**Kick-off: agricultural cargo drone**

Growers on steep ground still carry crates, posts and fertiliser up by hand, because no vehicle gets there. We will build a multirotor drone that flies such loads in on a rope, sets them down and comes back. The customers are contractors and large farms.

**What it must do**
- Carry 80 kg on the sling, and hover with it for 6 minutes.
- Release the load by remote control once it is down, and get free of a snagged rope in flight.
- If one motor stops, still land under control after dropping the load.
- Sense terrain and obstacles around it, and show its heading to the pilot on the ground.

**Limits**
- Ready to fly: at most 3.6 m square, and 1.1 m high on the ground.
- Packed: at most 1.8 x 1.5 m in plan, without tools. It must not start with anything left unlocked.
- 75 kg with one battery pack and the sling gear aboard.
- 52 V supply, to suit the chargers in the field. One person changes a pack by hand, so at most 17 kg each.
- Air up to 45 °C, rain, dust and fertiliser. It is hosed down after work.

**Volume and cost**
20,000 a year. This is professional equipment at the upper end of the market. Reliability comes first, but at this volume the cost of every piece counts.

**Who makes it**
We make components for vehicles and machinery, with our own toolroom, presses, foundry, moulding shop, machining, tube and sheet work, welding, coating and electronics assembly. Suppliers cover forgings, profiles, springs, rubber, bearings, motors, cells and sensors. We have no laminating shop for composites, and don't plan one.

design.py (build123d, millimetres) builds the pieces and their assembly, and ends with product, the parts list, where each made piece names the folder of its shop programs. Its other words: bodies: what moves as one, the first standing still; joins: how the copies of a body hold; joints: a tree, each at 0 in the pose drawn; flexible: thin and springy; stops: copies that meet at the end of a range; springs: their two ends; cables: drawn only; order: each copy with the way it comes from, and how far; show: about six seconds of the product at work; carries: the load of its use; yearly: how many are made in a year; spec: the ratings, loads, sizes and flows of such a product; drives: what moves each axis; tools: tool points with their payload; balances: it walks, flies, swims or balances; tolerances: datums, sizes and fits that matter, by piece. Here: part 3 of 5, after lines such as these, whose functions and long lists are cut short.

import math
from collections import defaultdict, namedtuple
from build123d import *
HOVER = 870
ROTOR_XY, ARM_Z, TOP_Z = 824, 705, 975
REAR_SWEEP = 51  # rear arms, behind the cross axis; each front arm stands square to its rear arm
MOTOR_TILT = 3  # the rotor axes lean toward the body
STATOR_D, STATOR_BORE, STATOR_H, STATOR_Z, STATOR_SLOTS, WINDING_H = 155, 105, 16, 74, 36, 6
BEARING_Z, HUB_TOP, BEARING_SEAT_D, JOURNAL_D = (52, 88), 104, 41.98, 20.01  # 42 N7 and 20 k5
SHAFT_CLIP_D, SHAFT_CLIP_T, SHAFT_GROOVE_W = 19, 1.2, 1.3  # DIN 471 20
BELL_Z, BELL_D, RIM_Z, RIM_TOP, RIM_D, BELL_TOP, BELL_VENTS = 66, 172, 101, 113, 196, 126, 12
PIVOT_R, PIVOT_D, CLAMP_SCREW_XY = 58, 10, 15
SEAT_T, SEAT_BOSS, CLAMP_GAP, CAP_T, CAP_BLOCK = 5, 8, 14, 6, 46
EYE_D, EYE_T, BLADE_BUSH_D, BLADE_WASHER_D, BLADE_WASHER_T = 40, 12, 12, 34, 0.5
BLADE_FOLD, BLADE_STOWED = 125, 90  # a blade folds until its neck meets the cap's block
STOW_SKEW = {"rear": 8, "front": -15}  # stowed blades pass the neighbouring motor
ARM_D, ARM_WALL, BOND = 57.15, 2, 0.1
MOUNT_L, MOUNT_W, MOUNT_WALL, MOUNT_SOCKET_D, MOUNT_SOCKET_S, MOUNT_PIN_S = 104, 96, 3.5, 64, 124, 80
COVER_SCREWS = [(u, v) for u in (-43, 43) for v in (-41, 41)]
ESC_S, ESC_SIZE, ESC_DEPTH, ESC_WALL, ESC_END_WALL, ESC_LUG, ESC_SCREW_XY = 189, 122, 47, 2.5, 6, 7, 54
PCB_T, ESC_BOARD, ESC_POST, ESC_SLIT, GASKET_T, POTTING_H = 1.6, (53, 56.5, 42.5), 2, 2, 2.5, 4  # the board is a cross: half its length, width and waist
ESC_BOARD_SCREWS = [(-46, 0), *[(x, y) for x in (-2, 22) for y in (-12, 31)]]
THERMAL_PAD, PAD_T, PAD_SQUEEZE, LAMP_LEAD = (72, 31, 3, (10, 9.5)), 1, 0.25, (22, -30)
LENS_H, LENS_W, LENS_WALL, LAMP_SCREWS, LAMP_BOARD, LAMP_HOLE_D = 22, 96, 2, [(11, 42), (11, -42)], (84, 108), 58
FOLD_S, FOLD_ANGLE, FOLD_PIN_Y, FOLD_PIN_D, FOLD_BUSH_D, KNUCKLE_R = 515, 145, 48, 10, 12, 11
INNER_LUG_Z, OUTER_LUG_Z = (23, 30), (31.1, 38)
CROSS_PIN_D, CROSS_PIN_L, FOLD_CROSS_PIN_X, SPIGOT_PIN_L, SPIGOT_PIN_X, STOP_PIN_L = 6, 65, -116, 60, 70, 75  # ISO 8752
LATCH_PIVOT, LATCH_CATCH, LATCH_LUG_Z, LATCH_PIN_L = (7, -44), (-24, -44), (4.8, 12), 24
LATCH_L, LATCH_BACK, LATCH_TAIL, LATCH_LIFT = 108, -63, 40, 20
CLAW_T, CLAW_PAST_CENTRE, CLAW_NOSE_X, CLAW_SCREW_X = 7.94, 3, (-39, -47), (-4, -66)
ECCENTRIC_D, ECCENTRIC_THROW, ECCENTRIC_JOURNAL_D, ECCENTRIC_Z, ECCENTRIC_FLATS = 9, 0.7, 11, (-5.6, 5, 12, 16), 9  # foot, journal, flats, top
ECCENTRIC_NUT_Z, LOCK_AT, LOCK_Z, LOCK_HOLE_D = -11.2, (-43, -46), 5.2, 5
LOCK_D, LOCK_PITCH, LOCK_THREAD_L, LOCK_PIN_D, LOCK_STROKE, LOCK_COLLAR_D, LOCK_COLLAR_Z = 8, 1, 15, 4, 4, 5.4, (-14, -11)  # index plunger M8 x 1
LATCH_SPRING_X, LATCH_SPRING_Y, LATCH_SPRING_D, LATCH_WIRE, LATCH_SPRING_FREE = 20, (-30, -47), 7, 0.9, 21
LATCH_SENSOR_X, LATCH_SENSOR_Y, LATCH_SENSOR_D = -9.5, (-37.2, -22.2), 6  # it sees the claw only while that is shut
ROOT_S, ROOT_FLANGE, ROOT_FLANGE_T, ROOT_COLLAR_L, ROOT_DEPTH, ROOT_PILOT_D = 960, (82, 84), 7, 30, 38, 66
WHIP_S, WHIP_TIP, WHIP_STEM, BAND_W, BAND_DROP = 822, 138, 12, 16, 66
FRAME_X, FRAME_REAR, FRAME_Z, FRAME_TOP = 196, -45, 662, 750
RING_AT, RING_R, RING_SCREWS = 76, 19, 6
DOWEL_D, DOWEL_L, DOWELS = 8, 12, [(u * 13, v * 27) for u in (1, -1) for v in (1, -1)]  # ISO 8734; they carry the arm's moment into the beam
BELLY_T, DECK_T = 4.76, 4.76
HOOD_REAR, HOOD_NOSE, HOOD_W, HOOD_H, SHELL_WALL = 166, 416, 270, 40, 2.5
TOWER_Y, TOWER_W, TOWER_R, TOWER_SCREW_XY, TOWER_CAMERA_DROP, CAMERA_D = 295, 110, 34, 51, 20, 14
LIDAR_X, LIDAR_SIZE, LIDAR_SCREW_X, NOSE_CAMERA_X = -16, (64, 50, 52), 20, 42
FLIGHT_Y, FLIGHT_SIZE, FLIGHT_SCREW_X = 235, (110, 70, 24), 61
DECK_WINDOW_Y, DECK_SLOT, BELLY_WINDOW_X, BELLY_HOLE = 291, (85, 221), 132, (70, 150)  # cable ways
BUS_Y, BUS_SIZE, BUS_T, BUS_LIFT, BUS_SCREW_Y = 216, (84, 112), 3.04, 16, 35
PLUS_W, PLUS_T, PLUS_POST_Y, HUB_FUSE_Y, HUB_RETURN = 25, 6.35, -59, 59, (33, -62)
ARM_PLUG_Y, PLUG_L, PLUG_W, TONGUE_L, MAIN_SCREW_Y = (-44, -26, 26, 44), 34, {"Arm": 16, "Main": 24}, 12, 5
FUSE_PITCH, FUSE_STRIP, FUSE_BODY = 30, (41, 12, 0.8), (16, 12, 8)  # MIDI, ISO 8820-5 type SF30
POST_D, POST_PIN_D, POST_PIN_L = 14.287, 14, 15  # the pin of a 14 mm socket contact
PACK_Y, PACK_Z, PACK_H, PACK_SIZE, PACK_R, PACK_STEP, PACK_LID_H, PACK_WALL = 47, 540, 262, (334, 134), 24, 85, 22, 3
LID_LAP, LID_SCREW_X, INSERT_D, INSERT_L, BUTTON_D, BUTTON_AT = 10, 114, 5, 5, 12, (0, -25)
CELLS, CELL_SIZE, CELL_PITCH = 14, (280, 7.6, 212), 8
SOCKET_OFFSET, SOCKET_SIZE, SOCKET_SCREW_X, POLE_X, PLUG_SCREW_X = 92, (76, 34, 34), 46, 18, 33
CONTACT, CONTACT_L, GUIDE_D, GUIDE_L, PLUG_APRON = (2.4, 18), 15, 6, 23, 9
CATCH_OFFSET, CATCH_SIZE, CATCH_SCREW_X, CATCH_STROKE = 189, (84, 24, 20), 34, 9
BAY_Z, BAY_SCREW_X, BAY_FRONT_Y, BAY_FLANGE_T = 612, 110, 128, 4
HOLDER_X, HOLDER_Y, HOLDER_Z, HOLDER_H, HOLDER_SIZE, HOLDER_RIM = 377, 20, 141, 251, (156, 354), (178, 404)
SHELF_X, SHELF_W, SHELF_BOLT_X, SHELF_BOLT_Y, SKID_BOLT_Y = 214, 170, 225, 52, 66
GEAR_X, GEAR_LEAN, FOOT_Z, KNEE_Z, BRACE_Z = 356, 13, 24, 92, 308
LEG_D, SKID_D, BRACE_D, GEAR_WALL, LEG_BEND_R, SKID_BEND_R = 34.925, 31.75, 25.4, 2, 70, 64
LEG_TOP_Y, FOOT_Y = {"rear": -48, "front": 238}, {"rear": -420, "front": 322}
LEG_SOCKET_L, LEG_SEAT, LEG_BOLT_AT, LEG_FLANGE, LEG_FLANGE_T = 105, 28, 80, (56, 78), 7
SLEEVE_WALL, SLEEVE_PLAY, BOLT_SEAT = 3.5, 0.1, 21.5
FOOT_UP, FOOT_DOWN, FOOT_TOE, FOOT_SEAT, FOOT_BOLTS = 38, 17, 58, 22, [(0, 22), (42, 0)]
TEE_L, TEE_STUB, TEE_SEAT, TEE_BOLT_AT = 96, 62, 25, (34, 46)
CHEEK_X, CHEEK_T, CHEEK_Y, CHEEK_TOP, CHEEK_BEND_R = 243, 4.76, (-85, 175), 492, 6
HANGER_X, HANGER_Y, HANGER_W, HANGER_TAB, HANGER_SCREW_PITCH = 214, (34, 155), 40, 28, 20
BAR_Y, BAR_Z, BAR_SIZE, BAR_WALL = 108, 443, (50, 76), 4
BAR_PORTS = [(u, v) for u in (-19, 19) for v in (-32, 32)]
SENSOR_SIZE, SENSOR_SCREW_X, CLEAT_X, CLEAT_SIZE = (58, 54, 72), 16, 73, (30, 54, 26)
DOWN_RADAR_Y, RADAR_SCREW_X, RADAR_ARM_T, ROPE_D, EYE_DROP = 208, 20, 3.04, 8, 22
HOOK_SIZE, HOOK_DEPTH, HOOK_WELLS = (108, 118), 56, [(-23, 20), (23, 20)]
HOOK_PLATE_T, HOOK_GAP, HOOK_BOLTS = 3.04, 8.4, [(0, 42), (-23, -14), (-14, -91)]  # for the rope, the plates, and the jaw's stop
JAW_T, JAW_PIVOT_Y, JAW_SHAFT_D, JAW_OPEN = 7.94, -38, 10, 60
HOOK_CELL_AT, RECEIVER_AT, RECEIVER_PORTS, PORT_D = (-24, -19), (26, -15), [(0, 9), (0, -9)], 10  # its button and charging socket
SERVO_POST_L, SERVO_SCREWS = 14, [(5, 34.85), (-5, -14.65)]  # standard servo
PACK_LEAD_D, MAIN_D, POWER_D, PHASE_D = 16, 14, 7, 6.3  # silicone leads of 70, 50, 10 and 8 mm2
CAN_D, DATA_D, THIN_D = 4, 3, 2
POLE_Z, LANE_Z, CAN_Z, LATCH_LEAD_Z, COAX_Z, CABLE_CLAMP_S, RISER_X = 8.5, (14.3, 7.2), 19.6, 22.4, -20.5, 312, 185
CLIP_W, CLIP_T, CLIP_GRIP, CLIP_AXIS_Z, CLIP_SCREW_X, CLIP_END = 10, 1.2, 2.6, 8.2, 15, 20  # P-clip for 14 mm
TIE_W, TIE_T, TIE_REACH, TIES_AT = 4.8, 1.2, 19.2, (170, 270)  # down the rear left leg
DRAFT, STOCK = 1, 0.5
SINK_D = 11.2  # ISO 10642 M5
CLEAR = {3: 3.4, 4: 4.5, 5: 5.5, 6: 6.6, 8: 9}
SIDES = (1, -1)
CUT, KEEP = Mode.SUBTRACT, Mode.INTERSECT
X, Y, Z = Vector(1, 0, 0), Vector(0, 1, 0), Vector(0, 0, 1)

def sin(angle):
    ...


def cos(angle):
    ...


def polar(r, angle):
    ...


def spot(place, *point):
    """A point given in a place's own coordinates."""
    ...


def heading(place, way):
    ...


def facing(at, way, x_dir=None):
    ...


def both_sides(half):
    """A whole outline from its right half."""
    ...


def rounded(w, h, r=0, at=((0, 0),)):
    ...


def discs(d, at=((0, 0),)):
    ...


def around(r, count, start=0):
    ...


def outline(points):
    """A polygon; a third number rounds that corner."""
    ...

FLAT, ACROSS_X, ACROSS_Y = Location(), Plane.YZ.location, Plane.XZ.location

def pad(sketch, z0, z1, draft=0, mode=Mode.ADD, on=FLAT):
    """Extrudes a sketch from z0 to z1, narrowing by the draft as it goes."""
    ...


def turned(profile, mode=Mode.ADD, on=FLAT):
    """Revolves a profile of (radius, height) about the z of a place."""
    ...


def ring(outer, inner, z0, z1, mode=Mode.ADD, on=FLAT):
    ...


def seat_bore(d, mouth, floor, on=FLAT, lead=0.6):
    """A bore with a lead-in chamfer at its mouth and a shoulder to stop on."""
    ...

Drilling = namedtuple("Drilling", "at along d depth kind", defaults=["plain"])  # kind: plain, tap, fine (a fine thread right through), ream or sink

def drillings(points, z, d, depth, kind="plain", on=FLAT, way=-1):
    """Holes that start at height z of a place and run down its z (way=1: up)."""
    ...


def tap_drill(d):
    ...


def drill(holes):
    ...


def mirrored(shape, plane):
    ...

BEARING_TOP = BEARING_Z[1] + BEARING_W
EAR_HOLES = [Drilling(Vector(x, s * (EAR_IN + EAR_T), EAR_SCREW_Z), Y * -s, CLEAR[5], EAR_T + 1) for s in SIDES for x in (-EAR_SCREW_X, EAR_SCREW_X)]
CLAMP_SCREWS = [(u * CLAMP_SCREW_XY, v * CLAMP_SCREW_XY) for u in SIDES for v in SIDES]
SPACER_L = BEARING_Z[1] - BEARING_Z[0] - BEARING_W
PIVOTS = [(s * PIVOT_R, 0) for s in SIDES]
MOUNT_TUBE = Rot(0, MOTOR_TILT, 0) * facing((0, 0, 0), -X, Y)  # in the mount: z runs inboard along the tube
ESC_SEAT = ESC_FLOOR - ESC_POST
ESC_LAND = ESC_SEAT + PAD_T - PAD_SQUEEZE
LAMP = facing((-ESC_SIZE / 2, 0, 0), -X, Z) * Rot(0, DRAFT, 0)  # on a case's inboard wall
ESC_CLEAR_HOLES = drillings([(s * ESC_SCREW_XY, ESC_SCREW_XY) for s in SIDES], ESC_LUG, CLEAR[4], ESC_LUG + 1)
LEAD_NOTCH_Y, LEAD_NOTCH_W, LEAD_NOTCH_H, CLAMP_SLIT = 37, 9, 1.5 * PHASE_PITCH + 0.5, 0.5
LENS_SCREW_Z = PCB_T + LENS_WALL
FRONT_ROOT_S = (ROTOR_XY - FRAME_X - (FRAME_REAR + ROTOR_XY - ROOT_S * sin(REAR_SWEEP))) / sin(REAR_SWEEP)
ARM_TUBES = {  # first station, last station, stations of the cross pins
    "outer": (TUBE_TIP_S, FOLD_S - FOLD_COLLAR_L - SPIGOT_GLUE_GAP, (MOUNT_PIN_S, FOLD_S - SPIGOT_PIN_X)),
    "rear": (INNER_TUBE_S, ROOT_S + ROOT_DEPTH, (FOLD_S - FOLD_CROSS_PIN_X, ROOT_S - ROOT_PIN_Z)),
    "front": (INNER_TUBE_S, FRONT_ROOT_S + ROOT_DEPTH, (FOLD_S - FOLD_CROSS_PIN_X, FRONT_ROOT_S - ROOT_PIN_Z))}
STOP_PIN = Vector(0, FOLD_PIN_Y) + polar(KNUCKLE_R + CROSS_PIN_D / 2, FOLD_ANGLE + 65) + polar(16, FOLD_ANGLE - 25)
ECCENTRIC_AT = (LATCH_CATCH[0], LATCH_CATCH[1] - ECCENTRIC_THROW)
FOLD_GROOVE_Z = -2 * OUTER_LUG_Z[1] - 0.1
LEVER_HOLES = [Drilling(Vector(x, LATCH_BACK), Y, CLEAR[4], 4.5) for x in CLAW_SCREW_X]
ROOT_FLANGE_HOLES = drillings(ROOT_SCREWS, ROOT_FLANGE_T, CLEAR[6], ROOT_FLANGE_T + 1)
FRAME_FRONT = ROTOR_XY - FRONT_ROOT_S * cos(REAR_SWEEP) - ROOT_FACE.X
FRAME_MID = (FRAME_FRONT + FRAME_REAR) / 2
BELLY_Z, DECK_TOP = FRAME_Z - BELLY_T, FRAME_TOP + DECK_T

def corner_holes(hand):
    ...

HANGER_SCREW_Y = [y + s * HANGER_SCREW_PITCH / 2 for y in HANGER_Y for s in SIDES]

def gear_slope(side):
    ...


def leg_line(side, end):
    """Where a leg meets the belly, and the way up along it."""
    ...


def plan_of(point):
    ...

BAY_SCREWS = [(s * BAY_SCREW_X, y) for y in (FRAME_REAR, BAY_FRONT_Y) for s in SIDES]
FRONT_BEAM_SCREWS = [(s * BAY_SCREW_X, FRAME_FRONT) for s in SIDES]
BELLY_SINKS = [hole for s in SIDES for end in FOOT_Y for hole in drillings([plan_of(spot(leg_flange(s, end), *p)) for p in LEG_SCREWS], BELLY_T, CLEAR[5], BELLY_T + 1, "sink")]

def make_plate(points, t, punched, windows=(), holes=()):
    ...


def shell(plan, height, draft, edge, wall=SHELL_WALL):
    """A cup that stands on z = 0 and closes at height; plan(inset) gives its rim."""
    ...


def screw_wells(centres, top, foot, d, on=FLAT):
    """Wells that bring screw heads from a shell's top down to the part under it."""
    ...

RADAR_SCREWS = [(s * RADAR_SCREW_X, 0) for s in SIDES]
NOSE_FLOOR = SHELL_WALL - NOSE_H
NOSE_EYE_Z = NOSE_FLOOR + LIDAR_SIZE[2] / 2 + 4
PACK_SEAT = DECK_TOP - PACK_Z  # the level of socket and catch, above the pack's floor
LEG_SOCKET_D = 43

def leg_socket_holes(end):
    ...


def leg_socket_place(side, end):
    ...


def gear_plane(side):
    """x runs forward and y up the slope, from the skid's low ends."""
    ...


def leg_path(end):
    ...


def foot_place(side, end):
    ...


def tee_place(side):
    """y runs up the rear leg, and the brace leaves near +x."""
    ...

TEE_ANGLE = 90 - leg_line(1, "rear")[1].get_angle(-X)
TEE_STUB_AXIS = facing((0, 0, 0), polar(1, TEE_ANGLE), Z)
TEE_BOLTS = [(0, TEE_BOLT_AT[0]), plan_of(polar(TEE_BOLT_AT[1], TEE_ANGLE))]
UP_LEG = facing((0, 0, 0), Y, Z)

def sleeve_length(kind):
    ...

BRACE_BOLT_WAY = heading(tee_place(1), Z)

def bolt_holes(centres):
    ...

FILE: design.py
def make_tee_half(hand):
    """Two of these close round the leg and the brace."""
    if hand < 0:
        return mirrored(make_tee_half(1), Plane.XY)
    with BuildPart() as tee:
        ring(LEG_D + 2 * SLEEVE_WALL, 0, -TEE_L / 2, TEE_L / 2, on=UP_LEG)
        ring(BRACE_D + 2 * SLEEVE_WALL, 0, 0, TEE_STUB, on=TEE_STUB_AXIS)
        low, high = (polar(TEE_STUB - 4, TEE_ANGLE) + polar(s * (BRACE_D / 2 + 2), TEE_ANGLE + 90) for s in (-1, 1))
        pad(outline([(LEG_D / 2 + 1, 6 - TEE_L / 2), plan_of(low), plan_of(high), (LEG_D / 2 + 1, TEE_L / 2 - 4)]), 0, 3, 3)
        pad(discs(14, TEE_BOLTS), 0, BOLT_SEAT, 2)
        ring(LEG_D, 0, -TEE_L / 2, TEE_L / 2, CUT, UP_LEG)
        ring(BRACE_D, 0, 0, TEE_STUB, CUT, TEE_STUB_AXIS)
        pad(discs(CLEAR[5] + 0.2, TEE_BOLTS), BOLT_SEAT, 10, 0.5, CUT)
        split(bisect_by=Plane.XY.offset(CLAMP_SLIT / 2))
    return tee.part


# ---------------------------------------------------------------- lifting kit

SHELF_Z = HOLDER_Z + HOLDER_H
CHEEK_PATH = [Vector(x, z) for x, z in (  # the middle of the sheet: foot, web, hangers, tabs
    (SHELF_X, SHELF_Z + CHEEK_T / 2), (CHEEK_X - CHEEK_T / 2, SHELF_Z + CHEEK_T / 2), (CHEEK_X - CHEEK_T / 2, CHEEK_TOP + 16),
    (HANGER_X, BELLY_Z - CHEEK_T / 2), (HANGER_X - HANGER_TAB, BELLY_Z - CHEEK_T / 2))]
CHEEK_OUTLINE = [  # seen from the side: y, z
    (CHEEK_Y[0], SHELF_Z), (CHEEK_Y[1], SHELF_Z), (CHEEK_Y[1], BELLY_Z), (CHEEK_Y[1] - HANGER_W, BELLY_Z), (CHEEK_Y[1] - HANGER_W, CHEEK_TOP - 4, 8),
    (CHEEK_Y[0] + HANGER_W + 6, CHEEK_TOP - 4, 8), (CHEEK_Y[0] + HANGER_W + 6, CHEEK_TOP + 24), (HANGER_Y[0] + HANGER_W / 2, BELLY_Z - 26), (HANGER_Y[0] + HANGER_W / 2, BELLY_Z),
    (HANGER_Y[0] - HANGER_W / 2, BELLY_Z), (HANGER_Y[0] - HANGER_W / 2, BELLY_Z - 20), (CHEEK_Y[0], CHEEK_TOP + 24)]
CHEEK_BAR_SCREWS = [(BAR_Y + u, BAR_Z + v) for u, v in BAR_PORTS]
CHEEK_FOOT_BOLTS = [(SHELF_BOLT_X, HOLDER_Y + s * SHELF_BOLT_Y) for s in SIDES]


def cheek_holes(side):
    hole = CLEAR[5], CHEEK_T + 1
    return (drillings(CHEEK_BAR_SCREWS, side * CHEEK_X, *hole, on=ACROSS_X, way=-side) + drillings([(side * x, y) for x, y in CHEEK_FOOT_BOLTS], SHELF_Z, *hole, way=1)
            + drillings([(side * FRAME_X, y) for y in HANGER_SCREW_Y], BELLY_Z, *hole))


def cheek_blank():
    """Its edges stand square to the sheet, on the leaning hangers too."""
    knee, lean = CHEEK_PATH[2], (CHEEK_PATH[3] - CHEEK_PATH[2]).normalized()
    hangers = [(y, (z - knee.Y) / lean.Y + (HANGER_TAB if z == BELLY_Z else 0)) for y, z, *_ in CHEEK_OUTLINE]
    with BuildPart() as blank:
        pad(outline(CHEEK_OUTLINE), 0, CHEEK_X + 1, on=ACROSS_X)
        split(bisect_by=Plane.XY.offset(knee.Y), keep=Keep.BOTTOM)
        pad(outline(hangers), -2 * HANGER_TAB, CHEEK_T, on=facing((knee.X, 0, knee.Y), Vector(lean.Y, 0, -lean.X), Y))
    return blank.part


def make_cheek(side):
    if side < 0:
        return mirrored(make_cheek(1), Plane.YZ)
    with BuildPart() as cheek:
        with BuildLine(Plane.XZ):
            FilletPolyline(*map(plan_of, CHEEK_PATH), radius=CHEEK_BEND_R + CHEEK_T / 2)
        with BuildSketch(Plane.YZ.offset(SHELF_X)):
            with Locations((0, CHEEK_PATH[0].Y)):
                Rectangle(400, CHEEK_T)
        sweep()
        add(cheek_blank(), mode=KEEP)
        drill(cheek_holes(1))
    return cheek.part


BAR_HALF = CHEEK_X - CHEEK_T
BAR_OUTSIDE = both_sides([(BAR_SIZE[0] / 2, -BAR_SIZE[1] / 2, 5), (BAR_SIZE[0] / 2, BAR_SIZE[1] / 2, 5)])
BAR_INSIDE = both_sides([(u, s * v, 1.5) for s in (-1, 1) for u, v in [(13.5, BAR_SIZE[1] / 2 - BAR_WALL), (13.5, 26.5), (BAR_SIZE[0] / 2 - BAR_WALL, 26.5)][::-s]])
SENSOR_SCREWS = [(u * SENSOR_SCREW_X, v * SENSOR_SCREW_X) for u in SIDES for v in SIDES]
BAR_SENSOR_HOLES = drillings(SENSOR_SCREWS, BAR_SIZE[0] / 2 - BAR_WALL, CLEAR[6], BAR_WALL + 1, on=ACROSS_Y, way=1)
BAR_END_HOLES = [Drilling(Vector(s * BAR_HALF, u, v), X * -s, 5, 15, "tap") for s in SIDES for u, v in BAR_PORTS]
BAR_RADAR_HOLES = drillings(RADAR_SCREWS, -BAR_SIZE[1] / 2, 4, BAR_WALL + 2, "tap", way=1)
BAR_CLIP_HOLES = drillings([(s * (RISER_X + pole * (POLE_Z + CLIP_SCREW_X)), 0) for s in SIDES for pole in SIDES], BAR_SIZE[1] / 2, 4, BAR_WALL + 2, "tap")
BAR_HOLES = (drillings(SENSOR_SCREWS, BAR_SIZE[0] / 2, CLEAR[6], BAR_WALL + 1, on=ACROSS_Y)
             + drillings(SENSOR_SCREWS, -BAR_SIZE[0] / 2, 11, BAR_WALL + 1, on=ACROSS_Y, way=1)  # the screws' heads pass through the far wall
             + drillings([(s * CLEAT_X, 0) for s in SIDES], BAR_SIZE[0] / 2, 4, BAR_WALL + 2, "tap", ACROSS_Y) + BAR_END_HOLES + BAR_RADAR_HOLES + BAR_CLIP_HOLES)


def make_crossbar():
    with BuildPart() as bar:
        pad(outline(BAR_OUTSIDE), -BAR_HALF, BAR_HALF, on=ACROSS_X)
        pad(outline(BAR_INSIDE), -BAR_HALF, BAR_HALF, mode=CUT, on=ACROSS_X)
        pad(discs(tap_drill(5), BAR_PORTS), -BAR_HALF, BAR_HALF, mode=CUT, on=ACROSS_X)
        drill(BAR_HOLES)
    return bar.part


def make_rope_cleat():
    """The rope is wound round the pair of them for transport."""
    with BuildPart() as cleat:
        shell(lambda inset: rounded(CLEAT_SIZE[0] - 2 * inset, CLEAT_SIZE[1] - 2 * inset, 13 - inset), CLEAT_SIZE[2], 2, 6)
        screw_wells([(0, 0)], CLEAT_SIZE[2], 0, 4)
    return cleat.part


RADAR_ARM_OUTLINE = both_sides([(32, BAR_Y - 14, 6), (32, DOWN_RADAR_Y + 26, 14)])
RADAR_ARM_PUNCHED = {CLEAR[4]: [(x, y) for y in (BAR_Y, DOWN_RADAR_Y) for x, _ in RADAR_SCREWS], 12: [(0, DOWN_RADAR_Y)]}


def make_radar_arm():
    return make_plate(RADAR_ARM_OUTLINE, RADAR_ARM_T, RADAR_ARM_PUNCHED)


# The hook's y points up the rope, and its two halves meet at z = 0.
HOOK_FACE = HOOK_GAP / 2 + HOOK_PLATE_T
SERVO_Z = HOOK_FACE + SERVO_POST_L + 2.5
HOOK_PLATE_OUTLINE = [(12, 53, 8), (-12, 53, 8), (-32, 28, 8), (-32, -40, 8), (-24, -100, 6), (-2, -100, 4), (-2, -60, 4), (14, -58, 8), (32, 10, 8), (32, 28, 8)]
HOOK_PLATE_PUNCHED = {CLEAR[5]: HOOK_BOLTS}
SERVO_POSTS = [(u, JAW_PIVOT_Y + v) for u, v in SERVO_SCREWS]
HOOK_PLATE_HOLES = drillings([(0, JAW_PIVOT_Y)], HOOK_PLATE_T, JAW_SHAFT_D + 0.1, 5, "ream") + drillings(HOOK_WELLS + SERVO_POSTS, HOOK_PLATE_T, 3, 5, "tap")
JAW_OUTLINE = [(-13, 13, 11), (-13, -10, 8), (16, -26, 8), (16, -51, 8), (-7, -47, 2), (-7, -60, 3), (8, -65, 12), (28, -59, 14), (28, -18, 16), (12, 13, 11)]
JAW_HOLES = drillings([(0, 0)], JAW_T, JAW_SHAFT_D, JAW_T + 2, "ream")
JAW_SHAFT_PROFILE = [(JAW_SHAFT_D / 2 - 0.5, -HOOK_FACE - 1), (JAW_SHAFT_D / 2 + 0.025, -HOOK_FACE), (JAW_SHAFT_D / 2 + 0.025, SERVO_Z - 12)]
SPLINE_D, SPLINE_ROOT_D, SPLINE_TEETH, SPLINE_PLAY = 5.9, 5.4, 25, 0.08  # 25T servo spline
SET_SCREW_L, SET_SCREW_Z = 4, JAW_SHAFT_PROFILE[-1][1] - 2.6
JAW_SHAFT_HOLES = (drillings([(0, 0)], JAW_SHAFT_PROFILE[-1][1], SPLINE_ROOT_D, JAW_SHAFT_PROFILE[-1][1] - JAW_SHAFT_PROFILE[0][1] + 1)
                   + [Drilling(Vector(JAW_SHAFT_PROFILE[-1][0], 0, SET_SCREW_Z), -X, 3, 3.6, "tap")])


def make_hook_plate():
    return make_plate(HOOK_PLATE_OUTLINE, HOOK_PLATE_T, HOOK_PLATE_PUNCHED, holes=HOOK_PLATE_HOLES)


def make_hook_jaw():
    """The plates keep the sling to one side of the pivot, so the load shuts the jaw against its stop; the servo opens it once the load is set down."""
    return make_plate(JAW_OUTLINE, JAW_T, {}, holes=JAW_HOLES)


def spline(play=0):
    return outline([plan_of(polar(((SPLINE_ROOT_D if k % 2 else SPLINE_D) + play) / 2, 180 * k / SPLINE_TEETH)) for k in range(2 * SPLINE_TEETH)])


def make_jaw_shaft():
    with BuildPart() as shaft:
        turned([(0, JAW_SHAFT_PROFILE[0][1]), *JAW_SHAFT_PROFILE, (0, JAW_SHAFT_PROFILE[-1][1])])
        drill(JAW_SHAFT_HOLES)
        pad(spline(SPLINE_PLAY), JAW_SHAFT_PROFILE[0][1], JAW_SHAFT_PROFILE[-1][1], mode=CUT)
    return shaft.part


def hook_notches():
    w, h = HOOK_SIZE
    with BuildPart() as notches:
        pad(rounded(w + 4, 52, at=[(0, -h / 2)]), 0, HOOK_FACE + 0.5, 2)  # for jaw and plates
        pad(rounded(2 * ROPE_D, 10, at=[(0, h / 2)]), 0, ROPE_D / 2 + 2, 2)
    return notches.part


def make_hook_shell():
    w, h = HOOK_SIZE
    with BuildPart() as half:
        shell(lambda inset: rounded(w - 2 * inset, h - 2 * inset, 9 - inset), HOOK_DEPTH, 1.5, 5)
        screw_wells(HOOK_WELLS, HOOK_DEPTH, HOOK_FACE, 3)
        add(hook_notches(), mode=CUT)
    return half.part


HOOK_PORT_HOLES = drillings([(-RECEIVER_AT[0] - u, RECEIVER_AT[1] + v) for u, v in RECEIVER_PORTS], HOOK_DEPTH, PORT_D, SHELL_WALL + 1)

def make_hook_base():
    with BuildPart() as base:
        add(make_hook_shell())
        drill(HOOK_PORT_HOLES)
    return base.part


# ---------------------------------------------------------------- bought parts

def key_socket(across, top, depth):
    with BuildSketch() as hexagon:
        RegularPolygon(across / 2, 6, major_radius=False)
    pad(hexagon.sketch, top, top - depth, mode=CUT)


def make_screw(standard, d, length):
    r, lead = d / 2, min(0.12 * d, 0.6)
    tip = [(r - lead, -length), (r, lead - length)]
    if standard == "ISO4762":
        head, high, key = {3: 5.5, 4: 7, 5: 8.5, 6: 10}[d] / 2, d, {3: 2.5, 4: 3, 5: 4, 6: 5}[d]
        top = [(r, 0), (head, 0), (head, 0.9 * high), (0.9 * head, high)]
    elif standard == "ISO10642":
        high, key = 0, 3
        top = [(r, r - SINK_D / 2), (SINK_D / 2, 0)]
    elif standard == "TAPPING":
        high, key, tip = 3.5, 2.5, [(0.4, -length), (r, 0.8 * d - length)]
        top = [(r, 0), (4, 0), (4, 2), (2.6, high)]
    else:
        head, high, key = {3: 5.7, 4: 7.6, 5: 9.5, 6: 10.5}[d] / 2, 0.55 * d, {3: 2, 4: 2.5, 5: 3, 6: 4}[d]
        top = [(r, 0), (head, 0), (head, 0.15 * high), (0.85 * head, 0.5 * high), (0.5 * head, high)]
    with BuildPart() as screw:
        turned([(0, -length), *tip, *top, (0, high)])
        key_socket(key, high, 0.35 * d)
    return screw.part


def make_set_screw():
    with BuildPart() as screw:  # ISO 4026 M3
        turned([(0, -SET_SCREW_L), (1, -SET_SCREW_L), (1.5, 0.5 - SET_SCREW_L), (1.5, 0), (0, 0)])
        key_socket(1.5, 0, 1.5)
    return screw.part


def make_insert():
    with BuildPart() as insert:
        ring(INSERT_D, 4, -INSERT_L, 0)
    return insert.part


def make_lock_nut(d):
    across, flats, high = {4: (7, 3.2, 5), 5: (8, 4.7, 6.2), 12: (18, 6, 6)}[d]
    with BuildPart() as nut:
        with BuildSketch():
            RegularPolygon(across / 2, 6, major_radius=False)
        extrude(amount=flats)
        ring(0.9 * across, 0, 0, high)
        Hole(d / 2)
    return nut.part


def make_standoff(length):
    with BuildPart() as standoff:
        with BuildSketch():
            RegularPolygon(5.5 / 2, 6, major_radius=False)
        extrude(amount=length)
        ring(3, 0, -3, 0)
        ring(3, 0, length - 6, length, CUT)
    return standoff.part


def make_pin(length, bore=0, d=CROSS_PIN_D):
    r, half = d / 2, length / 2
    with BuildPart() as pin:
        turned([(bore / 2, -half), (r - 0.5, -half), (r, 0.8 - half), (r, half - 0.8), (r - 0.5, half), (bore / 2, half)])
    return pin.part


def make_plunger_body():
    with BuildPart() as body:
        with BuildSketch():
            RegularPolygon(5, 6, major_radius=False)
        extrude(amount=5)
        ring(LOCK_D, 0, -LOCK_THREAD_L, 0)
        Hole(LOCK_PIN_D / 2 + 0.03)
        ring(LOCK_COLLAR_D + 0.2, 0, -LOCK_THREAD_L, LOCK_COLLAR_Z[1] + LOCK_STROKE, CUT)
    return body.part


def make_plunger_pin():
    r, collar, tip, (low, high) = LOCK_PIN_D / 2, LOCK_COLLAR_D / 2, -LOCK_THREAD_L - LOCK_STROKE, LOCK_COLLAR_Z
    with BuildPart() as pin:
        turned([(0, tip), (r - 0.3, tip), (r, tip + 0.3), (r, low), (collar, low), (collar, high), (r, high),
                (r, 5.05), (5.5, 5.05), (5.5, 11, 4), (9, 15, 2), (9, 22, 4), (0, 22)])
    return pin.part


def make_cable_tie():
    with BuildPart() as tie:
        for grow, mode in ((TIE_T, Mode.ADD), (0, CUT)):
            big, small = LEG_D / 2 + grow, DATA_D / 2 + 0.1 + grow
            turn = math.degrees(math.acos((big - small) / TIE_REACH))
            with BuildSketch():
                add([discs(2 * big), discs(2 * small, [(TIE_REACH, 0)])])
                add(outline([plan_of(p) for p in (polar(big, turn), polar(big, -turn), X * TIE_REACH + polar(small, -turn), X * TIE_REACH + polar(small, turn))]))
            extrude(amount=TIE_W, mode=mode)
        pad(rounded(5, 7, 1, [(-LEG_D / 2 - 2.6, 0)]), -1, TIE_W + 1)
    return tie.part


def make_grommet():
    with BuildPart() as grommet:
        ring(15, 8.5, -1.5, BELLY_T + 1.5)
        ring(16, 12, 0, BELLY_T, CUT)
    return grommet.part


def make_whip_antenna():
    with BuildPart() as whip:
        turned([(0, WHIP_STEM), (3.5, WHIP_STEM), (3.5, 0), (4.5, 0), (3.5, BAND_DROP - WHIP_TIP, 2.5), (0, BAND_DROP - WHIP_TIP)])
    return whip.part


def make_gnss_antenna():
    with BuildPart() as antenna:
        turned([(0, -11), (6, -11), (6, 0), (25, 0), (25, 34, 4), (19.5, 42, 4), (19, 64, 4), (0, 64)])
    return antenna.part


def make_camera():
    with BuildPart() as camera:
        turned([(0, -18), (CAMERA_D / 2 - 0.05, -18), (CAMERA_D / 2 - 0.05, 0.2), (9, 0.2), (9, 1.5), (6, 2), (3.5, 3.6, 4), (0, 3.6)])
    return camera.part


RADAR_H = 130


def make_front_radar():
    with BuildPart() as radar:
        pad(rounded(76, 50, 12), 0, RADAR_H)
        pad(rounded(2, 4, at=[(x, -26) for x in range(-24, 25, 8)]), 30, RADAR_H - 8)
        pad(discs(4, RADAR_SCREWS), 0, 9, mode=CUT)
    return radar.part


def make_rear_radar():
    with BuildPart() as radar:  # z = 0 is the brace's axis
        pad(rounded(54, 36, 8), -22, -57, 3)
        fillet(radar.edges().group_by(Axis.Z)[0], 5)
        pad(rounded(50, 20, 3), -22, -8)
        ring(BRACE_D, 0, -30, 30, CUT, ACROSS_X)
        pad(discs(4, RADAR_SCREWS), 0, -25, mode=CUT)
    return radar.part


def make_down_radar():
    with BuildPart() as radar:
        turned([(0, 0), (30, 0), (33, -26), (36, -30), (36, -46), (45, -54, 4), (45, -76, 6), (30, -85, 10), (0, -85)])
        pad(rounded(10, 3, at=around(36, 12)), -22, -54)
        pad(discs(4, RADAR_SCREWS), 0, -9, mode=CUT)
    return radar.part


def make_lidar():
    with BuildPart() as lidar:
        pad(rounded(*LIDAR_SIZE[:2], 6), 0, LIDAR_SIZE[2])
        pad(rounded(50, 30, 5, [(0, NOSE_EYE_Z - NOSE_FLOOR)]), -LIDAR_SIZE[1] / 2, -LIDAR_SIZE[1] / 2 - 5, on=ACROSS_Y)
        pad(discs(4, RADAR_SCREWS), 0, 9, mode=CUT)
    return lidar.part


def make_flight_controller():
    w, depth, h = FLIGHT_SIZE
    with BuildPart() as unit:
        pad(rounded(w, depth, 5), 0, h - 6)
        pad(rounded(2, depth - 8, at=[(x, 0) for x in range(-48, 49, 8)]), h - 6, h)
        pad(rounded(2 * FLIGHT_SCREW_X + 12, 16, 5), 0, 3)
        pad(discs(CLEAR[4], [(s * FLIGHT_SCREW_X, 0) for s in SIDES]), 0, 3, mode=CUT)
    return unit.part


def make_bus_insulator():
    with BuildPart() as post:
        ring(18, 0, 0, BUS_LIFT)
        ring(5, 0, 0, 7, CUT)
        ring(5, 0, BUS_LIFT - 7, BUS_LIFT, CUT)
    return post.part


TONGUE_TOP = {"Arm": BUS_LIFT / 2 + PLUS_T, "Main": BUS_LIFT / 2}
TONGUE_HOLES = {"Arm": [(-TONGUE_L / 2, 0)], "Main": [(-TONGUE_L / 2, s * MAIN_SCREW_Y) for s in SIDES]}


def tongue_threads(kind):
    return (-BUS_LIFT / 2, -1.5), (TONGUE_TOP[kind], 1)


def make_bus_socket(kind):
    """Its tongue has the minus terminal below and the plus terminal on top; x points out."""
    width = PLUG_W[kind]
    with BuildPart() as socket:
        pad(rounded(TONGUE_L, width - 3, at=[(-TONGUE_L / 2, 0)]), -BUS_LIFT / 2, TONGUE_TOP[kind])
        pad(rounded(width, 32, 3), 0, 16, on=ACROSS_X)
        pad(keyed_face(width - 2.8, 29.2), 4, 16, mode=CUT, on=ACROSS_X)
        for ends in tongue_threads(kind):
            pad(discs(5, TONGUE_HOLES[kind]), *ends, mode=CUT)
    return socket.part


def make_arm_fuse():
    with BuildPart() as fuse:
        pad(rounded(*FUSE_STRIP[:2], 2), 0, FUSE_STRIP[2])
        pad(rounded(*FUSE_BODY[:2], 1), -FUSE_BODY[2] / 2, FUSE_BODY[2] / 2)
        pad(discs(CLEAR[5], around(FUSE_PITCH / 2, 2)), 0, FUSE_STRIP[2], mode=CUT)
    return fuse.part


def make_ring_terminal(d, body):
    """An eye for a screw of d, with a crimp or a fuse holder of that length, width and height behind it."""
    with BuildPart() as terminal:
        pad(rounded(3 * d, 1.9 * d, 0.9 * d, [(d / 2, 0)]), 0, FUSE_STRIP[2])
        pad(rounded(*body[:2], 1, [(1.6 * d + body[0] / 2, 0)]), 0, body[2])
        Hole(CLEAR[d] / 2)
    return terminal.part


def keyed_face(w, h):
    return outline(both_sides([(w / 2, -h / 2), (w / 2, h / 2 - 4), (w / 2 - 4, h / 2)]))


def make_bus_plug(width):
    with BuildPart() as plug:
        pad(keyed_face(width - 2.76, 29.24), 4, 16, on=ACROSS_X)
        pad(rounded(width, 32, 3), 16, PLUG_L, on=ACROSS_X)
    return plug.part


FITTING_FOOT, PLUG_FLOAT = 6, 1  # the pack stands on the bay, not on its plug
BLADE_CONTACTS = [(x, 0) for x in (-27, -18, -9, 9, 18, 27)]
PLUG_H = PACK_H - PACK_WALL - PACK_SEAT - SOCKET_SIZE[2] - PLUG_FLOAT


GUIDE_PINS = [(0, s * 10) for s in SIDES]


def make_pack_socket():
    """The live half: its contacts lie deep in narrow, lip-sealed slots, and float 1 mm."""
    w, depth, h = SOCKET_SIZE
    with BuildPart() as socket:
        pad(rounded(w, depth, 6), 0, h)
        chamfer(socket.edges().group_by(Axis.Z)[-1], 1.5)
        pad(rounded(2 * SOCKET_SCREW_X + 14, 20, 6), 0, FITTING_FOOT)
        pad(rounded(CONTACT[0] + 0.6, CONTACT[1] + 1, at=BLADE_CONTACTS), h, h - CONTACT_L, mode=CUT)
        for x, y in GUIDE_PINS:
            seat_bore(GUIDE_D + 0.4, h, h - GUIDE_L, Pos(x, y), 1.2)
        pad(discs(POST_PIN_D + 0.04, around(POLE_X, 2)), 0, POST_PIN_L + 1, mode=CUT)
        pad(discs(CLEAR[4], [(s * SOCKET_SCREW_X, 0) for s in SIDES]), 0, FITTING_FOOT, mode=CUT)
    return socket.part


def make_pack_plug():
    """Its blades lie inside the lid's nose, dead until the pack is switched on; the guide pins enter first."""
    r = GUIDE_D / 2
    with BuildPart() as plug:
        pad(rounded(*SOCKET_SIZE[:2], 6), 0, PLUG_H)
        back = -SOCKET_SIZE[1] / 2
        apron = [(back + 1, PLUG_H), (back + 1, 0), (back - 2, 0), (back - 2, -8), (back - PLUG_APRON, -8), (back - PLUG_APRON, PLUG_H)]
        pad(outline(apron), -POLE_X - 10, POLE_X + 10, on=ACROSS_X)  # takes the leads
        pad(rounded(*CONTACT, at=BLADE_CONTACTS), 0, -CONTACT_L)
        for x, y in GUIDE_PINS:
            turned([(0, 0), (r, 0), (r, 5 - GUIDE_L), (1, -GUIDE_L), (0, -GUIDE_L)], on=Pos(x, y))
        pad(discs(4, [(s * PLUG_SCREW_X, 0) for s in SIDES]), PLUG_H, PLUG_H - 8.2, mode=CUT)
    return plug.part


def make_cell_stack():
    w, t, h = CELL_SIZE
    with BuildPart() as stack:
        pad(rounded(w, t, 2, [(0, (k - (CELLS - 1) / 2) * CELL_PITCH) for k in range(CELLS)]), 0, h)
        pad(rounded(w - 20, CELLS * CELL_PITCH - 4, 4), h, h + 8)  # tab carrier
        pad(rounded(100, 70, 4), h + 8, h + 43)  # protection and switch unit
        pad(discs(BUTTON_D, [BUTTON_AT]), h + 43, PACK_H - PACK_WALL)
    return stack.part


def make_catch_case():
    w, depth, h = CATCH_SIZE
    screws = [(s * CATCH_SCREW_X, 0) for s in SIDES]
    with BuildPart() as case:
        pad(rounded(w, depth, 3), 0, h)
        pad(rounded(30.2, depth, at=[(0, depth / 2 - 1 - CATCH_STROKE)]), 6.1, 15.1, mode=CUT)
        pad(rounded(20.2, 5 + CATCH_STROKE, at=[(0, 3 - CATCH_STROKE / 2)]), 15, h, mode=CUT)
        pad(discs(9, screws), FITTING_FOOT, h, mode=CUT)
        pad(discs(CLEAR[4], screws), 0, FITTING_FOOT, mode=CUT)
    return case.part


def make_catch_bolt():
    with BuildPart() as bolt:
        pad(outline([(-1, 6.2), (21, 6.2), (21, 7.2), (15, 15), (-1, 15)]), -15, 15, on=ACROSS_X)
        pad(rounded(20, 5, at=[(0, 3)]), 15, CATCH_SIZE[2] + 4)
    return bolt.part


def make_p_clip():
    r, bend, upper = (MAIN_D + CLIP_T) / 2, 1 + CLIP_T / 2, CLIP_GRIP - CLIP_T / 2  # to the middle of the band
    fall = math.degrees(math.asin((CLIP_AXIS_Z - upper - bend) / (r + bend)))
    with BuildPart() as band:
        with BuildLine(Plane.XZ):
            Line((CLIP_END, CLIP_T / 2), (0, CLIP_T / 2))
            CenterArc((0, CLIP_AXIS_Z), r, -90, -270 - fall)
            knee = CenterArc(((r + bend) * cos(fall), upper + bend), bend, 180 - fall, 90 + fall)
            Line(knee @ 1, (CLIP_END, upper))
        with BuildSketch(Plane.YZ.offset(CLIP_END)):
            Rectangle(CLIP_W, CLIP_T, align=(Align.CENTER, Align.MIN))
        sweep()
        pad(discs(4.4, [(CLIP_SCREW_X, 0)]), 0, CLIP_GRIP, mode=CUT)
    return band.part


def make_force_sensor():
    w, depth, h = SENSOR_SIZE
    with BuildPart() as sensor:
        pad(rounded(w, depth, 6), -h / 2, h / 2)
        chamfer(sensor.edges().group_by(Axis.Z)[0], 4)
        pad(discs(6, SENSOR_SCREWS), -depth / 2, 13 - depth / 2, mode=CUT, on=ACROSS_Y)
        ring(10, 0, -h / 2, 20 - h / 2, CUT)
    return sensor.part


def make_eye_bolt():
    with BuildPart() as eye:  # M10, its thread locked; the ring swivels on its stud and is drawn in one with it
        with Locations(Pos(0, 0, -EYE_DROP - 1) * Rot(90, 0, 0)):
            Torus(17.5, 4.8)
        turned([(0, 17), (5, 17), (5, 0), (12.5, 0), (11, -7), (0, -7)])
    return eye.part


def make_rope_cutter():
    with BuildPart() as cutter:
        turned([(ROPE_D / 2, 0), (12, 0, 3), (12, -16, 4), (7, -28), (ROPE_D / 2, -28)])
    return cutter.part


def make_servo_case():
    with BuildPart() as case:  # the output points to -z
        pad(rounded(20, 40.4, 1, [(0, 10.1)]), -10, 26.7)
        pad(rounded(20, 54.5, 1.6, [(0, 10.1)]), -2.5, 0)
        pad(discs(3.4, [(s * u, v) for s in SIDES for u, v in SERVO_SCREWS]), -2.5, 0, mode=CUT)
        ring(13, 0, -11.6, -10)
        ring(SPLINE_D + 0.06, 0, -11.6, -2, CUT)
    return case.part


def make_servo_output():
    with BuildPart() as output:
        pad(spline(), 0, 4.2)
        ring(SPLINE_D, 0, 4.2, 14)
    return output.part


def make_hook_cell():
    with BuildPart() as cell:
        pad(rounded(40, 58, 6), 0, 22)
    return cell.part


def make_hook_receiver():
    with BuildPart() as receiver:
        pad(rounded(26, 40, 2), 0, 12)
        pad(discs(PORT_D - 0.4, RECEIVER_PORTS), 0, 0.5 - SHELL_WALL)
    return receiver.part


# ---------------------------------------------------------------- putting it together

AIR = Pos(0, 0, HOVER)
FLIP = Rot(180, 0, 0)
PLACES, BODIES = defaultdict(list), defaultdict(list, frame=[])
JOINS, JOINTS, STOPS, DRIVES, SPRINGS = [], [], [], [], []
SCREWS = {  # standard, thread, length; those without a lock nut come with a thread-locking patch
    "Motor screw": ("ISO7380", 5, 12), "Clamp screw": ("ISO4762", 5, 35), "Cover screw": ("ISO7380", 3, 8), "Board screw": ("ISO7380", 3, 6),
    "Case screw": ("ISO4762", 4, 14), "Root screw": ("ISO4762", 6, 14), "Corner screw": ("ISO7380", 6, 12), "Frame screw": ("ISO7380", 4, 10),
    "Plate screw": ("ISO7380", 5, 16), "Short plate screw": ("ISO7380", 5, 10), "Bus screw": ("ISO7380", 5, 8), "Flange screw": ("ISO10642", 5, 12),
    "Gear bolt": ("ISO4762", 5, 50), "Skid bolt": ("ISO4762", 5, 45), "Sensor screw": ("ISO4762", 6, 12), "Radar screw": ("ISO4762", 4, 35),
    "Shell screw": ("ISO7380", 4, 8), "Hook bolt": ("ISO4762", 5, 25), "Fitting bolt": ("ISO4762", 4, 16), "Tapping screw": ("TAPPING", 4.2, 16),
    "Bar screw": ("ISO7380", 5, 12), "Post screw": ("ISO4762", 6, 16)}


def in_air(place, *point):
    return list(spot(AIR * place, *point))


class Bench:
    """What is built up in one place, step by step."""

    def __init__(self, name, body):
        self.name, self.body, self.steps = name, body, []

    def place(self, piece, place, body=None):
        PLACES[piece].append(AIR * place)
        copy = f"{piece}-{len(PLACES[piece])}"
        BODIES[body or self.body].append(copy)
        return copy

    def step(self, copies, way, travel):
        self.steps.append({"put": copies, "from": list(way), "travel": travel} if self.steps else {"put": copies})

    def put(self, piece, place, way=Z, travel=60, body=None, **joins):
        """One copy, which comes from that way of its own place; joins are given as kind=copy."""
        copy = self.place(piece, place, body)
        self.step([copy], heading(place, way), travel)
        JOINS.extend([copy, other, kind] for kind, other in joins.items())
        return copy

    def form(self, piece, place, how, **joins):
        """What is poured or tied where it stays."""
        copy = self.place(piece, place)
        self.steps.append({"put": [copy], "in_place": how})
        JOINS.extend([copy, other, kind] for kind, other in joins.items())

    def screw(self, piece, place, holes, lift=0, nut=None, sunk=0):
        """Screws at the mouths of holes, lifted by what they clamp; nut: the grip of a through bolt; sunk: how deep the heads lie."""
        _, d, length = SCREWS[piece]
        ways = defaultdict(list)
        for hole in holes:
            ways[tuple(round(v, 4) for v in hole.along)].append(place * facing(hole.at - hole.along * lift, -hole.along))
        for seats in ways.values():
            self.step([self.place(piece, seat) for seat in seats], heading(seats[0], Z), length + sunk + 2)
            if nut:
                self.step([self.place(f"Lock nut M{d}", seat * Pos(0, 0, -nut) * FLIP) for seat in seats], heading(seats[0], -Z), length - nut + 1)

    def take(self, other, way, travel):
        self.steps.append({"group": other.name, "steps": other.steps})
        self.step(["@" + other.name], way, travel)


def joint(name, kind, on, moves, place, axis=Z, **more):
    JOINTS.append({"name": name, "type": kind, "on": on, "moves": moves, "at": in_air(place, 0, 0, 0), "axis": list(heading(place, axis)), **more})


def heads(points, z, way=-1):
    return drillings(points, z, 0, 0, way=way)


def build_motor(name, place, arm_body, phase):
    motor, spun = Bench(f"{name} motor", arm_body), place * Rot(0, 0, phase)
    base = motor.put("Motor base", place)
    inner_rings = []
    for z in BEARING_Z:
        if inner_rings:
            motor.put("Bearing spacer", place * Pos(0, 0, z - SPACER_L))
            motor.put("Inner spacer", place * Pos(0, 0, z - SPACER_L), body=name)
        rings = [motor.place("Bearing outer ring", place * Pos(0, 0, z)), motor.place("Bearing inner ring", place * Pos(0, 0, z), name)]
        motor.step(rings, heading(place, Z), 60)
        JOINS.append([rings[0], base, "press"])
        inner_rings.append(rings[1])
    motor.put("Bore circlip", place * Pos(0, 0, BEARING_TOP), snap=base)
    stator = motor.put("Stator", place, glue=base)
    rotor = Bench(f"{name} bell", name)
    bell = rotor.put("Bell", spun)
    magnets = rotor.put("Magnet ring", spun, -Z, glue=bell)
    shaft = rotor.put("Motor shaft", spun, travel=90, press=bell)
    JOINS.extend([inner, shaft, "press"] for inner in inner_rings)
    motor.take(rotor, heading(place, Z), 70)
    motor.put("Shaft circlip", spun * Pos(0, 0, BEARING_Z[0] - SHAFT_CLIP_T), -Z, 40, name, snap=shaft)
    joint(name, "hinge", arm_body, name, place * Pos(0, 0, STATOR_Z))
    DRIVES.append({"joint": name, "by": [stator, magnets], "rated": 20, "peak": 36, "speed": 2000 * 6})  # 0.16 N m/A at 125 and 225 A in the phases
    return motor


def fit_propeller(bench, name, spun, way_up, hand):
    bench.body, seat = name, spun * Pos(0, 0, BELL_TOP)
    bench.put("Blade seat", seat)
    folds = []
    for k in (1, 2):
        blade_name, pivot = f"{name} blade {k}", seat * Rot(0, 0, 180 * (k - 1)) * Pos(PIVOT_R, 0, SEAT_T + BLADE_WASHER_T + EYE_T / 2)
        upright, blade_bench = pivot if way_up > 0 else pivot * FLIP, Bench(blade_name, blade_name)
        blade = blade_bench.put("Blade CCW" if hand > 0 else "Blade CW", upright)
        blade_bench.put("Blade bush", pivot * Pos(0, 0, -EYE_T / 2), travel=40, press=blade)
        bench.put("Blade washer", pivot * Pos(0, 0, -EYE_T / 2 - BLADE_WASHER_T))
        bench.take(blade_bench, heading(seat, Z), 40)
        folds.append((blade_name, upright, blade, bench.put("Blade washer", pivot * Pos(0, 0, EYE_T / 2))))
        bench.put("Disc spring", pivot * Pos(0, 0, EYE_T / 2 + BLADE_WASHER_T))
    cap = bench.put("Blade cap", seat * Pos(0, 0, SEAT_T + CLAMP_GAP))
    bench.screw("Clamp screw", seat, heads(CLAMP_SCREWS, SEAT_T + CLAMP_GAP + CAP_T))
    bench.step([bench.place("Blade bolt", seat * Pos(x, y, SEAT_T)) for x, y in PIVOTS], heading(seat, Z), 40)
    for blade_name, upright, blade, washer in folds:
        ends = [-BLADE_FOLD, BLADE_FOLD]
        joint(blade_name, "hinge", name, blade_name, upright, range=ends, holds_by=[washer, blade])
        STOPS.extend({"joint": blade_name, "at": end, "between": [blade, cap]} for end in ends)


Arm = namedtuple("Arm", "name side end heading fold spin phases")  # fold, spin: 1 counter-clockwise from above; phases: where the upper and lower blades point
ARMS = [Arm("rear right", 1, "rear", -REAR_SWEEP, 1, 1, (62, -12)), Arm("front right", 1, "front", 90 - REAR_SWEEP, -1, -1, (50, 50)),
        Arm("front left", -1, "front", 90 + REAR_SWEEP, 1, 1, (84, 118)), Arm("rear left", -1, "rear", 180 + REAR_SWEEP, -1, -1, (-14, 122))]
ESC_HALVES = [Pos(-ESC_S, 0) * Rot(90 * s, 0, 0) for s in SIDES]  # for the upper and the lower motor


def arm_place(arm):
    return Pos(arm.side * ROTOR_XY, ROTOR_XY * (1 if arm.end == "front" else -1), ARM_Z) * Rot(0, 0, arm.heading)


def fold_place(arm):
    return arm_place(arm) * Pos(-FOLD_S, 0) * (FLAT if arm.fold > 0 else FLIP)


def root_place(arm):
    return arm_place(arm) * Pos(-(ROOT_S if arm.end == "rear" else FRONT_ROOT_S), 0)


def motor_place(arm, way_up):
    return arm_place(arm) * Rot(0, -MOTOR_TILT, 0) * (FLAT if way_up > 0 else FLIP)


def cross_pin(bench, arm, station, holder, piece="Cross pin"):
    bench.put(piece, arm_place(arm) * Pos(-station, 0) * ACROSS_Y, travel=80, press=holder)


def build_arm(aircraft, arm):
    at, fold, body = arm_place(arm), fold_place(arm), f"{arm.name} arm"
    inner = Bench(f"{arm.name} inner arm", "frame")
    tube = inner.put(f"{arm.end.capitalize()} arm tube", at)
    if arm.end == "rear":
        inner.put("Lead bush", at * Pos(-WHIP_S, 0, 0.2 - ARM_D / 2), -Z, 20, press=tube)
        clip = at * Pos(-WHIP_S, 0) * ACROSS_X
        band = inner.put("Antenna band", clip, travel=300, glue=tube)
        inner.put("Whip antenna", at * Pos(-WHIP_S, 0, -BAND_DROP), -Z, glue=band)
    root = inner.put("Root socket", root_place(arm) * ACROSS_X, -Z, 90, glue=tube)
    socket = inner.put("Fold socket", fold, X, 110, glue=tube)
    for station, holder in zip(ARM_TUBES[arm.end][2], (socket, root)):
        cross_pin(inner, arm, station, holder)
    for turn in (FLAT, FLIP):
        inner.put("Fold bush", fold * Pos(0, FOLD_PIN_Y) * turn * Pos(0, 0, INNER_LUG_Z[1]), press=socket)
    stop = inner.put("Stop pin", fold * Pos(STOP_PIN), travel=100, press=socket)
    catch = inner.put("Latch eccentric", fold * Pos(*ECCENTRIC_AT))
    inner.screw("Clamp screw", fold, heads([ECCENTRIC_AT], ECCENTRIC_Z[-1]), nut=ECCENTRIC_Z[-1] - ECCENTRIC_NUT_Z)
    lock, lock_place = f"{arm.name} lock", fold * Pos(*LOCK_AT, LOCK_Z + LOCK_THREAD_L)
    inner.put("Latch sensor", fold * Pos(LATCH_SENSOR_X, LATCH_SENSOR_Y[1]) * ACROSS_Y, glue=socket)
    aircraft.take(inner, heading(at, X), 60)
    for up, pair in zip(SIDES, (ROOT_FLANGE_HOLES[1::2], ROOT_FLANGE_HOLES[::2])):
        aircraft.screw("Root screw", root_place(arm) * ACROSS_X, pair)
        aircraft.steps[-1] = {"put": aircraft.steps[-1]["put"], "path": [list(heading(at, X * 30)), list(Z * up * 60)]}

    outer, latch = Bench(body, body), f"{arm.name} latch"
    tube = outer.put("Outer arm tube", at)
    outer.put("Cable clamp", at * Pos(-CABLE_CLAMP_S, 0) * ACROSS_X, -Z, 200, press=tube)
    spigot = outer.put("Fold spigot", fold, -X, 110, glue=tube)
    cross_pin(outer, arm, FOLD_S - SPIGOT_PIN_X, spigot, "Spigot pin")
    cases = []
    for k, half in enumerate(ESC_HALVES):
        controller = Bench(f"{arm.name} controller {k + 1}", body)
        cases.append(controller.put("Controller case", at * half))
        controller.put("Thermal pad", at * half * Pos(0, 0, ESC_LAND - PAD_T), -Z, glue=cases[-1])
        controller.put("Controller board", at * half * Pos(0, 0, ESC_SEAT) * Rot(0, 180, 0))
        controller.screw("Board screw", at * half, heads(ESC_BOARD_SCREWS, ESC_SEAT - PCB_T, 1))
        controller.form("Potting", at * half, "poured", glue=cases[-1])
        controller.put("Lead bush", at * half * LAMP * Pos(*LAMP_LEAD, -ESC_END_WALL - 0.3), -Z, 10, press=cases[-1])
        controller.put("Lamp board", at * half * LAMP)
        controller.put("Lamp lens " + ("red" if arm.end == "front" else "green"), at * half * LAMP, glue=cases[-1])  # bedded in sealant
        controller.screw("Cover screw", at * half * LAMP, heads(LAMP_SCREWS, LENS_SCREW_Z), sunk=LENS_H)
        outer.take(controller, heading(at * half, Z), 60)
        JOINS.append([cases[-1], tube, "clamp"])
        for s in SIDES * (k == 0):
            outer.put("Lead grommet", at * half * Pos(ESC_SIZE / 2 - ESC_END_WALL, s * LEAD_NOTCH_Y) * ACROSS_X, -Y, 30, clamp=cases[0])
        if k == 0:
            outer.put("Case gasket", at * half * Pos(0, 0, -GASKET_T / 2), -Z, 40)
    for half in ESC_HALVES:
        outer.screw("Case screw", at * half, ESC_CLEAR_HOLES)
    mount = outer.put("Motor mount", motor_place(arm, 1), heading(MOUNT_TUBE, -Z), 90, glue=tube)
    cross_pin(outer, arm, MOUNT_PIN_S, mount)
    cover = motor_place(arm, 1) * Pos(MOUNT_L / 2, 0) * ACROSS_X
    outer.put("Mount cover", cover)
    outer.screw("Cover screw", cover, heads(COVER_SCREWS, SHELL_WALL))
    rotors = [(f"{arm.name} {level}", motor_place(arm, up), up, up * (phase - arm.heading)) for level, up, phase in zip(("upper", "lower"), SIDES, arm.phases)]
    for name, place, _, phase in rotors:
        outer.take(build_motor(name, place, body, phase), heading(place, Z), 40)
        outer.screw("Motor screw", place, EAR_HOLES)
    aircraft.take(outer, heading(fold, X), 60)
    pin_place = at * Pos(-FOLD_S, arm.fold * FOLD_PIN_Y, OUTER_LUG_Z[1])  # head up on every arm
    pin = aircraft.put("Fold pin", pin_place, travel=100, body=body)
    aircraft.put("Pin clip", pin_place * Pos(0, 0, FOLD_GROOVE_Z - 1.05) * Rot(0, 0, -90 * arm.fold), -X, 20, body, snap=pin)
    spring = aircraft.put("Latch spring", fold * Pos(LATCH_SPRING_X, LATCH_SPRING_Y[0]) * ACROSS_Y, body=body)
    handle = Bench(latch, latch)
    claw = handle.put("Latch claw", fold * Pos(0, 0, -CLAW_T / 2))
    lever = handle.put("Latch lever", fold, -Y)
    handle.screw("Frame screw", fold, LEVER_HOLES)
    aircraft.take(handle, heading(fold, polar(1, -90 - CLAW_PAST_CENTRE)), 60)
    aircraft.put("Latch pin", fold * Pos(*LATCH_PIVOT), body=body, press=spigot)
    plunger = [aircraft.place("Plunger body", lock_place), aircraft.place("Plunger pin", lock_place, lock)]
    aircraft.step(plunger, heading(fold, Z), 50)
    joint(lock, "slide", "frame", lock, lock_place, range=[0, LOCK_STROKE], holds_by=plunger)
    STOPS.extend({"joint": lock, "at": end, "between": plunger[::-1]} for end in (0, LOCK_STROKE))
    # The latch holds the arm spread; the strap that holds folded arms together is left out
    joint(f"{arm.name} fold", "hinge", "frame", body, fold * Pos(0, FOLD_PIN_Y), range=[0, FOLD_ANGLE], after={lock: LOCK_STROKE, latch: LATCH_LIFT, **stowed(arm)}, holds_by=[claw, catch])
    joint(latch, "hinge", body, latch, fold * Pos(*LATCH_PIVOT), range=[0, LATCH_LIFT], after={lock: LOCK_STROKE}, holds_by=[plunger[1], claw])
    STOPS.extend([{"joint": f"{arm.name} fold", "at": 0, "between": [spigot, socket]}, {"joint": f"{arm.name} fold", "at": FOLD_ANGLE, "between": [spigot, stop]},
                  {"joint": latch, "at": 0, "between": [claw, socket]}, {"joint": latch, "at": LATCH_LIFT, "between": [lever, tube]}])
    SPRINGS.append({"copy": spring, "from": [body, in_air(fold, LATCH_SPRING_X, LATCH_SPRING_Y[0])], "to": [latch, in_air(fold, LATCH_SPRING_X, LATCH_SPRING_Y[1])]})
    return [(name, place * Rot(0, 0, phase), up, up * arm.spin) for name, place, up, phase in rotors]


def stowed(arm):
    """Joint values that lay an arm's four blades back along it."""
    pose = {}
    for level, up, phase in zip(("upper", "lower"), SIDES, arm.phases):
        turn = (arm.heading + 90 + arm.fold * STOW_SKEW[arm.end] - phase + 180) % 360 - 180
        pose |= {f"{arm.name} {level}": up * turn, f"{arm.name} {level} blade 1": BLADE_STOWED, f"{arm.name} {level} blade 2": -BLADE_STOWED}
    return pose

def build_frame(aircraft):
    aircraft.put("Belly plate", Pos(0, 0, BELLY_Z))
    for side in SIDES:
        for end in FOOT_Y:
            aircraft.put(f"{end.capitalize()} leg socket", leg_socket_place(side, end), -Z)
    for side in SIDES:
        aircraft.put("Grommet", Pos(side * BELLY_HOLE[0], BELLY_HOLE[1], BELLY_Z), snap="Belly plate-1")
    aircraft.screw("Flange screw", Pos(0, 0, BELLY_Z), BELLY_SINKS)
    beams = {}
    for piece, x, y, turn in (("Cross beam", 0, FRAME_REAR, 180), ("Cross beam", 0, FRAME_FRONT, 0),
                              ("Right side beam", FRAME_X, FRAME_MID, -90), ("Left side beam", -FRAME_X, FRAME_MID, 90)):
        beams[aircraft.put(piece, Pos(x, y, ARM_Z) * Rot(0, 0, turn))] = polar(1, turn + 90)
    aircraft.screw("Short plate screw", FLAT, heads(FRONT_BEAM_SCREWS, BELLY_Z, 1))
    for arm in ARMS:
        aircraft.put("Right corner" if arm.side > 0 else "Left corner", root_place(arm), travel=100)
        aircraft.screw("Corner screw", root_place(arm), corner_holes(arm.side)[:2 * RING_SCREWS])
    # The screwed frame stands square in its jig while the dowel holes are drilled and reamed; the chips are drawn out before the dowels go in
    for arm in ARMS:
        seats = [root_place(arm) * facing(hole.at + hole.along * DOWEL_L / 2, -hole.along) for hole in corner_holes(arm.side) if hole.kind == "ream"]
        for beam, out in beams.items():
            dowels = [aircraft.place("Corner dowel", seat) for seat in seats if heading(seat, Z).dot(out) > 0.9]
            if dowels:
                aircraft.step(dowels, out * cos(DRAFT) + Z * sin(DRAFT), DOWEL_L + 2)
                JOINS.extend([dowel, beam, "press"] for dowel in dowels)
    aircraft.put("Pack bay", Pos(0, PACK_Y, BELLY_Z), -Z, 160)
    aircraft.screw("Plate screw", FLAT, heads(BAY_SCREWS[:2], BELLY_Z - BAY_FLANGE_T, 1))
    aircraft.screw("Plate screw", FLAT, heads(BAY_SCREWS[2:], BELLY_Z - BAY_FLANGE_T, 1), nut=BAY_FLANGE_T + BELLY_T)


BRACE = Pos(0, tee_place(1).position.Y, BRACE_Z)
HAND = {1: "Right", -1: "Left"}


def down_leg(reach):
    """On the rear left leg's axis, with x toward the radar's lead."""
    top, up = leg_line(-1, "rear")
    return facing(top - up * reach, up, X - up * up.X)


def fit_sleeves(bench, kind, top, centres):
    bench.step([bench.place(f"{kind} sleeve", top * Pos(x, y, -sleeve_length(kind))) for x, y in centres], Z, 40)


def build_gear(aircraft):
    for side in SIDES:
        for end in FOOT_Y:
            top, knee, _ = leg_path(end)
            aircraft.put(f"{end.capitalize()} leg" + ("" if side > 0 else " left"), gear_plane(side), (knee - top).normalized(), LEG_SOCKET_L)
            aircraft.screw("Gear bolt", leg_socket_place(side, end), leg_socket_holes(end)[-1:], 0.1, LEG_SOCKET_D + 0.2)
        skid = Bench(f"{HAND[side]} skid", "frame")
        skid.put(f"{HAND[side]} skid", gear_plane(side))
        for end in FOOT_Y:
            skid.put("Foot", foot_place(side, end), -X)
        aircraft.take(skid, -gear_slope(side), 70)
        for end in FOOT_Y:
            aircraft.screw("Gear bolt", foot_place(side, end), bolt_holes(FOOT_BOLTS), nut=2 * BOLT_SEAT)
    for face in SIDES:
        for side in SIDES:
            aircraft.put("Tee half" if face == side else "Tee counter half", tee_place(side), Z * face * side)
        if face > 0:
            aircraft.put("Brace", BRACE, -BRACE_BOLT_WAY)
    for side in SIDES:
        aircraft.screw("Gear bolt", tee_place(side), bolt_holes(TEE_BOLTS), nut=2 * BOLT_SEAT)
    fit_sleeves(aircraft, "Brace", BRACE * Pos(0, 0, BRACE_D / 2), RADAR_SCREWS)
    aircraft.put("Rear radar", BRACE, -Z)
    aircraft.screw("Radar screw", BRACE, heads(RADAR_SCREWS, BRACE_D / 2))
    for reach in TIES_AT:
        aircraft.form("Cable tie", down_leg(reach), "tied", tie="Rear leg left-1")
